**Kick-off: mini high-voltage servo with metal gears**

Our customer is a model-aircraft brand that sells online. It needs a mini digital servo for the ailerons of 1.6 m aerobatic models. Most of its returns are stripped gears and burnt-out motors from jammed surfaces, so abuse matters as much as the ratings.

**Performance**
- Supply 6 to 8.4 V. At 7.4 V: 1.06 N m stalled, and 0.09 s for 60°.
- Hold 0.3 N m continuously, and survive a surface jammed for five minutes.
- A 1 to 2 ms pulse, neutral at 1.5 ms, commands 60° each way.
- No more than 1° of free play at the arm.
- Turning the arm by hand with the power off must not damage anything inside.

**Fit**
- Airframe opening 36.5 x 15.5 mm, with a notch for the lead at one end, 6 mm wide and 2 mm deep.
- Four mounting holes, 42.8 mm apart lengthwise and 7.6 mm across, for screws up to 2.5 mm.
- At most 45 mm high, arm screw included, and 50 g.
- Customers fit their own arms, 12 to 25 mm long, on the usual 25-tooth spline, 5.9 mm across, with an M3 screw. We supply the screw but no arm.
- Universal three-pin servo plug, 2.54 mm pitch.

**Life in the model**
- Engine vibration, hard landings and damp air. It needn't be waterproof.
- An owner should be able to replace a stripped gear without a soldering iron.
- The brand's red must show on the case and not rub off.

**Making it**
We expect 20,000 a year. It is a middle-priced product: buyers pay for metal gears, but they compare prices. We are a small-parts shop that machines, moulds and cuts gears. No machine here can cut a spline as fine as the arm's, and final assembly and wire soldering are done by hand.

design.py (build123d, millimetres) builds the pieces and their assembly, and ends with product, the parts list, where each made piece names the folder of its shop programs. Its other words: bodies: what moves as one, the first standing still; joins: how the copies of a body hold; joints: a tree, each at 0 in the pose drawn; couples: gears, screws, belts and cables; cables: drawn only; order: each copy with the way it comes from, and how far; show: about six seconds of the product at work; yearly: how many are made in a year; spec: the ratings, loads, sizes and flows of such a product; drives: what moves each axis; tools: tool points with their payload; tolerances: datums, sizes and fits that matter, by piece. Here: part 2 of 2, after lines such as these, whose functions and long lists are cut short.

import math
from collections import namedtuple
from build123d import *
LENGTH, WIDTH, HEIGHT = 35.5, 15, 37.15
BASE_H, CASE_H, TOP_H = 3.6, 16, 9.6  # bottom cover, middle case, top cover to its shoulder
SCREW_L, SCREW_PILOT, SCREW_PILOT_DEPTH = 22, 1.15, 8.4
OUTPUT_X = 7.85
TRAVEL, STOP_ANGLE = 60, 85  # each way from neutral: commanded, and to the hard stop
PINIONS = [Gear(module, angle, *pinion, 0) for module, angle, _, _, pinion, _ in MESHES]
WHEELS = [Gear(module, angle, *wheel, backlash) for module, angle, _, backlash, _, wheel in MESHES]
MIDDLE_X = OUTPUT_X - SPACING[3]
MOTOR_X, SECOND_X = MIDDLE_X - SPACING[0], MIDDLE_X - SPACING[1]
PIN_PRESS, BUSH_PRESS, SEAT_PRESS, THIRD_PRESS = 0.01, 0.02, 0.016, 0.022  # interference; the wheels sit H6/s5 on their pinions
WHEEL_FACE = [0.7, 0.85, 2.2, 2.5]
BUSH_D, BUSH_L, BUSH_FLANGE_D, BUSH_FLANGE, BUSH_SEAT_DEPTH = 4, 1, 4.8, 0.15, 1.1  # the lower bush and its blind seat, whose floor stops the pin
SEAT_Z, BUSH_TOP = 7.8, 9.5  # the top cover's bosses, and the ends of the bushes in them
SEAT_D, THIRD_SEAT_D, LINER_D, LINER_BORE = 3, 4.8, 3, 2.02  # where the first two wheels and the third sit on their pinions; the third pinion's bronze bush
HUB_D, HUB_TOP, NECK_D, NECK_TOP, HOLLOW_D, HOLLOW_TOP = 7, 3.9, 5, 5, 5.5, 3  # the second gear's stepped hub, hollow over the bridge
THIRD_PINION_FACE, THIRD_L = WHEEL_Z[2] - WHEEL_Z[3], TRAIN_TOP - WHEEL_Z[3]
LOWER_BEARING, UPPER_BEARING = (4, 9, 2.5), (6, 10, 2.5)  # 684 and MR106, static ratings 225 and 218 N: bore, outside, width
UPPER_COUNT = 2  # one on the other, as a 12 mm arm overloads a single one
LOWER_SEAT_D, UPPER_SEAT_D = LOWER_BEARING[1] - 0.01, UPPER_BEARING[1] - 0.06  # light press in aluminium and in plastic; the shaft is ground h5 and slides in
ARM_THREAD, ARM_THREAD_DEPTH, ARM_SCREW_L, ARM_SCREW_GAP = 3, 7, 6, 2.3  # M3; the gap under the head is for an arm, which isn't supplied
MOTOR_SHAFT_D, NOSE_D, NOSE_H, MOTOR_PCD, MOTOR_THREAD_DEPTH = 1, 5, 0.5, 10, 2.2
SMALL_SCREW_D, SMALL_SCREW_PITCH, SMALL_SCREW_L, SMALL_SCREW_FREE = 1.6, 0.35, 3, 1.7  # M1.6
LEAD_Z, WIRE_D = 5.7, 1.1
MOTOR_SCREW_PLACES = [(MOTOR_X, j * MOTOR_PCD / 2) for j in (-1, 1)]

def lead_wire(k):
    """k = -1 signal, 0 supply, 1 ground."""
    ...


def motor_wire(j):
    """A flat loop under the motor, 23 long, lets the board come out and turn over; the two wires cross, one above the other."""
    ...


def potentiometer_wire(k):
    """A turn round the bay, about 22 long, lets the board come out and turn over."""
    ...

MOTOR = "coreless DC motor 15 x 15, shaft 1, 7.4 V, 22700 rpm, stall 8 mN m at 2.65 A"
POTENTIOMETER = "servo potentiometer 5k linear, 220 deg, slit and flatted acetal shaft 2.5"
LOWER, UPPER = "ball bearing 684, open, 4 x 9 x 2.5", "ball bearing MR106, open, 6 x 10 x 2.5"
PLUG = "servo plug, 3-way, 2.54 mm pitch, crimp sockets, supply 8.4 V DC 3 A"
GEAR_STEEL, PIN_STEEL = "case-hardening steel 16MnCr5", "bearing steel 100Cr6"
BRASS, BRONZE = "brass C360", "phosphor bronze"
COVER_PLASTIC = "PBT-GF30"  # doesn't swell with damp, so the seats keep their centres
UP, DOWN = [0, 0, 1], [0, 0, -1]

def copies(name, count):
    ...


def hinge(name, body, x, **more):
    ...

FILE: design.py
def mesh(k, follows, drive, small, large):
    return {"follows": follows, "drive": drive, "ratio": -WHEELS[k].teeth / PINIONS[k].teeth, "between": [small, large]}


def small_thread(male, start, end):
    return {"male": male, "d": SMALL_SCREW_D, "pitch": SMALL_SCREW_PITCH, "from": start, "to": end}


def fit(d, z, size, x=0):
    return {"features": [{"at": [x + d / 2, 0, z], "size": size}]}


product = {
    "name": "Mini digital high-voltage servo with metal gears",
    "yearly": 20000,
    "pieces": {
        "Middle case": {"folder": "middle_case", "material": "aluminium 6061-T6", "finish": "#c8141e anodised aluminium"},
        "Top cover": {"folder": "top_cover", "material": COVER_PLASTIC, "finish": "black plastic"},
        "Bottom cover": {"folder": "bottom_cover", "material": COVER_PLASTIC, "finish": "black plastic"},
        "Label": {"folder": "label", "material": "PET", "finish": "#2c2c30 plastic"},
        "Bridge": {"folder": "bridge", "material": "zinc", "finish": "zinc"},
        "Lower bush": {"folder": "lower_bush", "material": BRASS, "finish": "brass"},
        "Upper bush": {"folder": "upper_bush", "material": BRASS, "finish": "brass"},
        "Pinion bush": {"folder": "pinion_bush", "material": BRASS, "finish": "brass"},
        "Third bush": {"folder": "third_bush", "material": BRONZE, "finish": "bronze"},
        "Middle pin": {"folder": "middle_pin", "material": PIN_STEEL, "finish": "steel"},
        "Motor pinion": {"folder": "motor_pinion", "material": GEAR_STEEL, "finish": "steel"},
        "First gear": {"folder": "first_gear", "material": GEAR_STEEL, "finish": "steel"},
        "First pinion": {"folder": "first_pinion", "material": GEAR_STEEL, "finish": "steel"},
        "Second gear": {"folder": "second_gear", "material": GEAR_STEEL, "finish": "steel"},
        "Second pinion": {"folder": "second_pinion", "material": GEAR_STEEL, "finish": "steel"},
        "Third wheel": {"folder": "third_wheel", "material": GEAR_STEEL, "finish": "steel"},
        "Third pinion": {"folder": "third_pinion", "material": GEAR_STEEL, "finish": "steel"},
        "Output gear": {"folder": "output_gear", "material": GEAR_STEEL, "finish": "nickel"},
        "Grommet": {"folder": "grommet", "material": "rubber NBR", "finish": "black rubber"},
        "Eyelet": {"folder": "eyelet", "material": "brass C260", "finish": "brass"},
        "Lead grommet": {"folder": "lead_grommet", "material": "rubber NBR", "finish": "black rubber"},
        "Board": {"folder": "board", "material": "FR4", "finish": "green plastic"},
        "Motor can": {"bought": MOTOR, "material": "steel, nickel plated", "finish": "nickel", "grams": 13,
                      "threads": [small_thread(False, [0, y, 0], [0, y, -MOTOR_THREAD_DEPTH]) for _, y in MOTOR_SCREW_PLACES]},
        "Motor cap": {"bought": MOTOR, "material": "PBT-GF30", "finish": "black plastic", "grams": 0.5},
        "Motor shaft": {"bought": MOTOR, "material": "stainless steel", "finish": "steel", "grams": 0.1},
        "Potentiometer": {"bought": POTENTIOMETER, "material": "PBT-GF30", "finish": "black plastic", "grams": 0.7},
        "Potentiometer shaft": {"bought": POTENTIOMETER, "material": "acetal", "finish": "white plastic", "grams": 0.04},
        "Lower inner ring": {"bought": LOWER, "material": "bearing steel 100Cr6", "finish": "steel", "grams": 0.17},
        "Lower outer ring": {"bought": LOWER, "material": "bearing steel 100Cr6", "finish": "steel", "grams": 0.46},
        "Upper inner ring": {"bought": UPPER, "material": "bearing steel 100Cr6", "finish": "steel", "grams": 0.2},
        "Upper outer ring": {"bought": UPPER, "material": "bearing steel 100Cr6", "finish": "steel", "grams": 0.4},
        "Case screw": {"bought": f"TAPPING 1.4x{SCREW_L}", "finish": "nickel"},
        "Motor screw": {"bought": "countersunk screw M1.6 x 3, cross recess, ISO 7046, with locking patch", "material": "stainless steel 304", "finish": "stainless steel", "grams": 0.06,
                        "threads": [small_thread(True, [0, 0, -1], [0, 0, -SMALL_SCREW_L])]},
        "Potentiometer screw": {"bought": "spectacle screw M1.6 x 3, head 2.5, slotted, stainless, with locking patch", "material": "stainless steel 304", "finish": "stainless steel", "grams": 0.068,
                                "threads": [small_thread(True, [0, 0, 0], [0, 0, -SMALL_SCREW_L])]},
        "Arm screw": {"bought": f"ISO7380 M3x{ARM_SCREW_L}", "finish": "stainless steel"},
        "Plug housing": {"bought": PLUG, "material": "PA6", "finish": "black plastic", "grams": 0.2},
        "Plug contact": {"bought": PLUG, "material": "phosphor bronze", "finish": "gold", "grams": 0.06},
    },
    "bodies": {
        "case": ["Middle case-1"],
        "output": ["Output gear-1", "Arm screw-1", "Lower inner ring-1", *copies("Upper inner ring", UPPER_COUNT), "Potentiometer shaft-1"],
        "third gear": ["Third pinion-1", "Third wheel-1", "Third bush-1"],
        "second gear": ["Second pinion-1", "Second gear-1"],
        "first gear": ["First pinion-1", "First gear-1"],
        "rotor": ["Motor shaft-1", "Motor pinion-1"],
    },
    "joins": [
        ["Motor pinion-1", "Motor shaft-1", "glue"],
        ["First pinion-1", "First gear-1", "press"], ["Second pinion-1", "Second gear-1", "press"],
        ["Third pinion-1", "Third wheel-1", "press"], ["Third bush-1", "Third pinion-1", "press"],
        ["Lower bush-1", "Middle case-1", "press"], ["Middle pin-1", "Lower bush-1", "press"],
        ["Top cover-1", "Upper bush-1", "overmould"], ["Top cover-1", "Pinion bush-1", "overmould"],
        ["Lower outer ring-1", "Middle case-1", "press"],
        *[[ring, "Top cover-1", "press"] for ring in copies("Upper outer ring", UPPER_COUNT)],
        ["Label-1", "Top cover-1", "glue"],
        *[[grommet, "Top cover-1", "snap"] for grommet in copies("Grommet", 4)],
        *[[eyelet, grommet, "press"] for eyelet, grommet in zip(copies("Eyelet", 4), copies("Grommet", 4))],
    ],
    "tolerances": {  # the press fits that carry the torque, and those that set the axes
        "First pinion": fit(SEAT_D + SEAT_PRESS, WHEEL_FACE[0] / 2, "js5"),
        "Second pinion": fit(SEAT_D + SEAT_PRESS, (HOLLOW_TOP + NECK_TOP) / 2, "js5"),
        "Third pinion": fit(THIRD_SEAT_D + THIRD_PRESS, THIRD_L - WHEEL_FACE[2] / 2, "js5"),
        "Third bush": fit(LINER_D + PIN_PRESS, THIRD_L / 2, "js7"),
        "Lower bush": fit(BUSH_D + BUSH_PRESS, -BUSH_L / 2, "js7"),
        "Middle case": fit(BUSH_D, CASE_H - BUSH_L / 2, "H7", MIDDLE_X),
        "Top cover": fit(UPPER_SEAT_D, SEAT_Z + UPPER_BEARING[2] / 2, [-0.03, 0.07], OUTPUT_X),
    },
    "joints": [
        hinge("output", "output", OUTPUT_X, range=[-TRAVEL, TRAVEL]),
        hinge("third gear", "third gear", MIDDLE_X),
        hinge("second gear", "second gear", SECOND_X),
        hinge("first gear", "first gear", MIDDLE_X),
        hinge("rotor", "rotor", MOTOR_X),
    ],
    "couples": [
        mesh(3, "third gear", "output", "Third pinion-1", "Output gear-1"),
        mesh(2, "second gear", "third gear", "Second pinion-1", "Third wheel-1"),
        mesh(1, "first gear", "second gear", "First pinion-1", "Second gear-1"),
        mesh(0, "rotor", "first gear", "Motor pinion-1", "First gear-1"),
    ],
    # With 0.15 ohm of lead, bridge and shunt before its 2.8 ohm, the motor stalls at 7.6 mN m on 7.4 V: x 203 x 0.69 gives 1.06 N m, and 1.2 N m on 8.4 V.
    # The board allows it for about two seconds, and then holds the current to what the motor bears for good, 0.35 N m at the output
    "drives": [{"joint": "output", "by": ["Motor can-1", "Motor shaft-1"], "rated": 1.06, "peak": 1.2, "speed": 667, "brake": False}],
    "tools": [{"on": "Output gear-1", "at": [OUTPUT_X, 0, HEIGHT], "payload_kg": 4.3}],  # the stall pull on a 25 mm arm, put on the spline since no arm is supplied
    # Supply: 6 to 8.4 V from the receiver, 2.85 A in stall, by the red and brown wires (24 AWG) to J1; the pulse comes by the yellow wire.
    # Logic: 3.3 V, 10 mA, from the regulator U2; it feeds the controller U1, the potentiometer and the thermistor.
    # Motor: driven by the bridge Q1 to Q4 (5 A) and its gate driver U3, by two wires from J2. U1 ends each pulse at 3 A through the shunt R3;
    # from that current and the case's temperature at RT1 it reckons the winding's heat, and lowers the limit to 0.85 A before that is too much.
    # Potentiometer: read by U1, by three wires from J3.
    # There is no brake and no stop button: the bridge shorts the motor in the dead band, and pulling the plug cuts the drive.
    "cables": [
        *[{"d": WIRE_D, "finish": colour, "through": lead_wire(k)} for k, colour in ((-1, "#f5b000 plastic"), (0, "#e0301a plastic"), (1, "#4a2a22 plastic"))],
        *[{"d": 0.8, "finish": colour, "through": motor_wire(j)} for j, colour in ((-1, "red plastic"), (1, "black plastic"))],
        *[{"d": 0.6, "finish": colour, "through": potentiometer_wire(k)} for k, colour in ((-1, "red plastic"), (0, "white plastic"), (1, "black plastic"))],
    ],
    "order": [
        {"put": ["Middle case-1"]},
        {"put": ["Lower bush-1"], "from": UP, "travel": 5},
        {"put": ["Middle pin-1"], "from": UP, "travel": 5},
        {"put": ["Lower inner ring-1", "Lower outer ring-1"], "from": UP, "travel": 6},
        {"group": "motor", "steps": [{"put": ["Motor can-1", "Motor cap-1", "Motor shaft-1"]}, {"put": ["Motor pinion-1"], "from": UP, "travel": 4}]},
        {"put": ["@motor"], "from": DOWN, "travel": 20},
        {"put": copies("Motor screw", 2), "from": UP, "travel": 6},
        {"put": ["Potentiometer-1", "Potentiometer shaft-1"], "from": DOWN, "travel": 20},  # with its wires on, and its shaft at mid-travel
        {"put": copies("Potentiometer screw", 2), "from": DOWN, "travel": 18},
        # The lead is threaded through its grommet, and all eight wires are soldered while the board lies beside the case; their loops fold in with it
        {"put": ["Lead grommet-1"], "from": DOWN, "travel": 6},
        {"put": ["Board-1"], "from": DOWN, "travel": 6},
        # Teeth, pin, journals and thrust faces are greased as they go in: 0.3 g of lithium grease, NLGI 2, which also keeps rust off; it isn't drawn
        {"group": "first gear", "steps": [{"put": ["First gear-1"]}, {"put": ["First pinion-1"], "from": UP, "travel": 2}]},
        {"put": ["@first gear"], "from": UP, "travel": 11},
        {"put": ["Bridge-1"], "from": UP, "travel": 12},
        {"group": "second gear", "steps": [{"put": ["Second gear-1"]}, {"put": ["Second pinion-1"], "from": UP, "travel": 5}]},
        {"put": ["@second gear"], "from": UP, "travel": 10},
        {"put": ["Output gear-1"], "from": UP, "travel": 13},
        {"group": "third gear", "steps": [{"put": ["Third pinion-1"]}, {"put": ["Third wheel-1"], "from": UP, "travel": 3}, {"put": ["Third bush-1"], "from": DOWN, "travel": 6}]},
        {"put": ["@third gear"], "from": UP, "travel": 17},
        {"group": "top", "steps": [{"put": ["Upper bush-1", "Pinion bush-1"]}, {"put": ["Top cover-1"], "from": UP, "travel": 11},  # moulded round the bushes
                                   *[{"put": [f"Upper inner ring-{k}", f"Upper outer ring-{k}"], "from": DOWN, "travel": 15} for k in range(UPPER_COUNT, 0, -1)]]},  # the top one first
        {"put": ["@top"], "from": UP, "travel": 20},
        {"put": ["Bottom cover-1"], "from": DOWN, "travel": 6},
        {"put": copies("Case screw", 4), "from": DOWN, "travel": 25},
        {"put": ["Label-1"], "from": UP, "travel": 8},
        {"put": ["Grommet-1", "Grommet-2"], "from": [-1, 0, 0], "travel": 9},
        {"put": ["Grommet-3", "Grommet-4"], "from": [1, 0, 0], "travel": 9},
        {"put": copies("Eyelet", 4), "from": DOWN, "travel": 7},
        {"put": ["Arm screw-1"], "from": UP, "travel": 6},  # only started in its thread: the buyer tightens it on an arm
        {"put": ["Plug housing-1", *copies("Plug contact", 3)], "from": UP, "travel": 10},  # comes crimped to the lead
    ],
    "show": [{"move": {"output": TRAVEL}, "seconds": 1.2}, {"move": {"output": -TRAVEL}, "seconds": 2},
             {"move": {"output": 25}, "seconds": 1.2}, {"move": {"output": -25}, "seconds": 0.9}, {"move": {"output": 0}, "seconds": 0.7}],
    "spec": {"grams": 43, "volts": 8.4, "watts": 23, "mates": [["Output gear-1", "M3"]], "loads": [{"joint": "output", "newton_metres": 1.2}]},
}
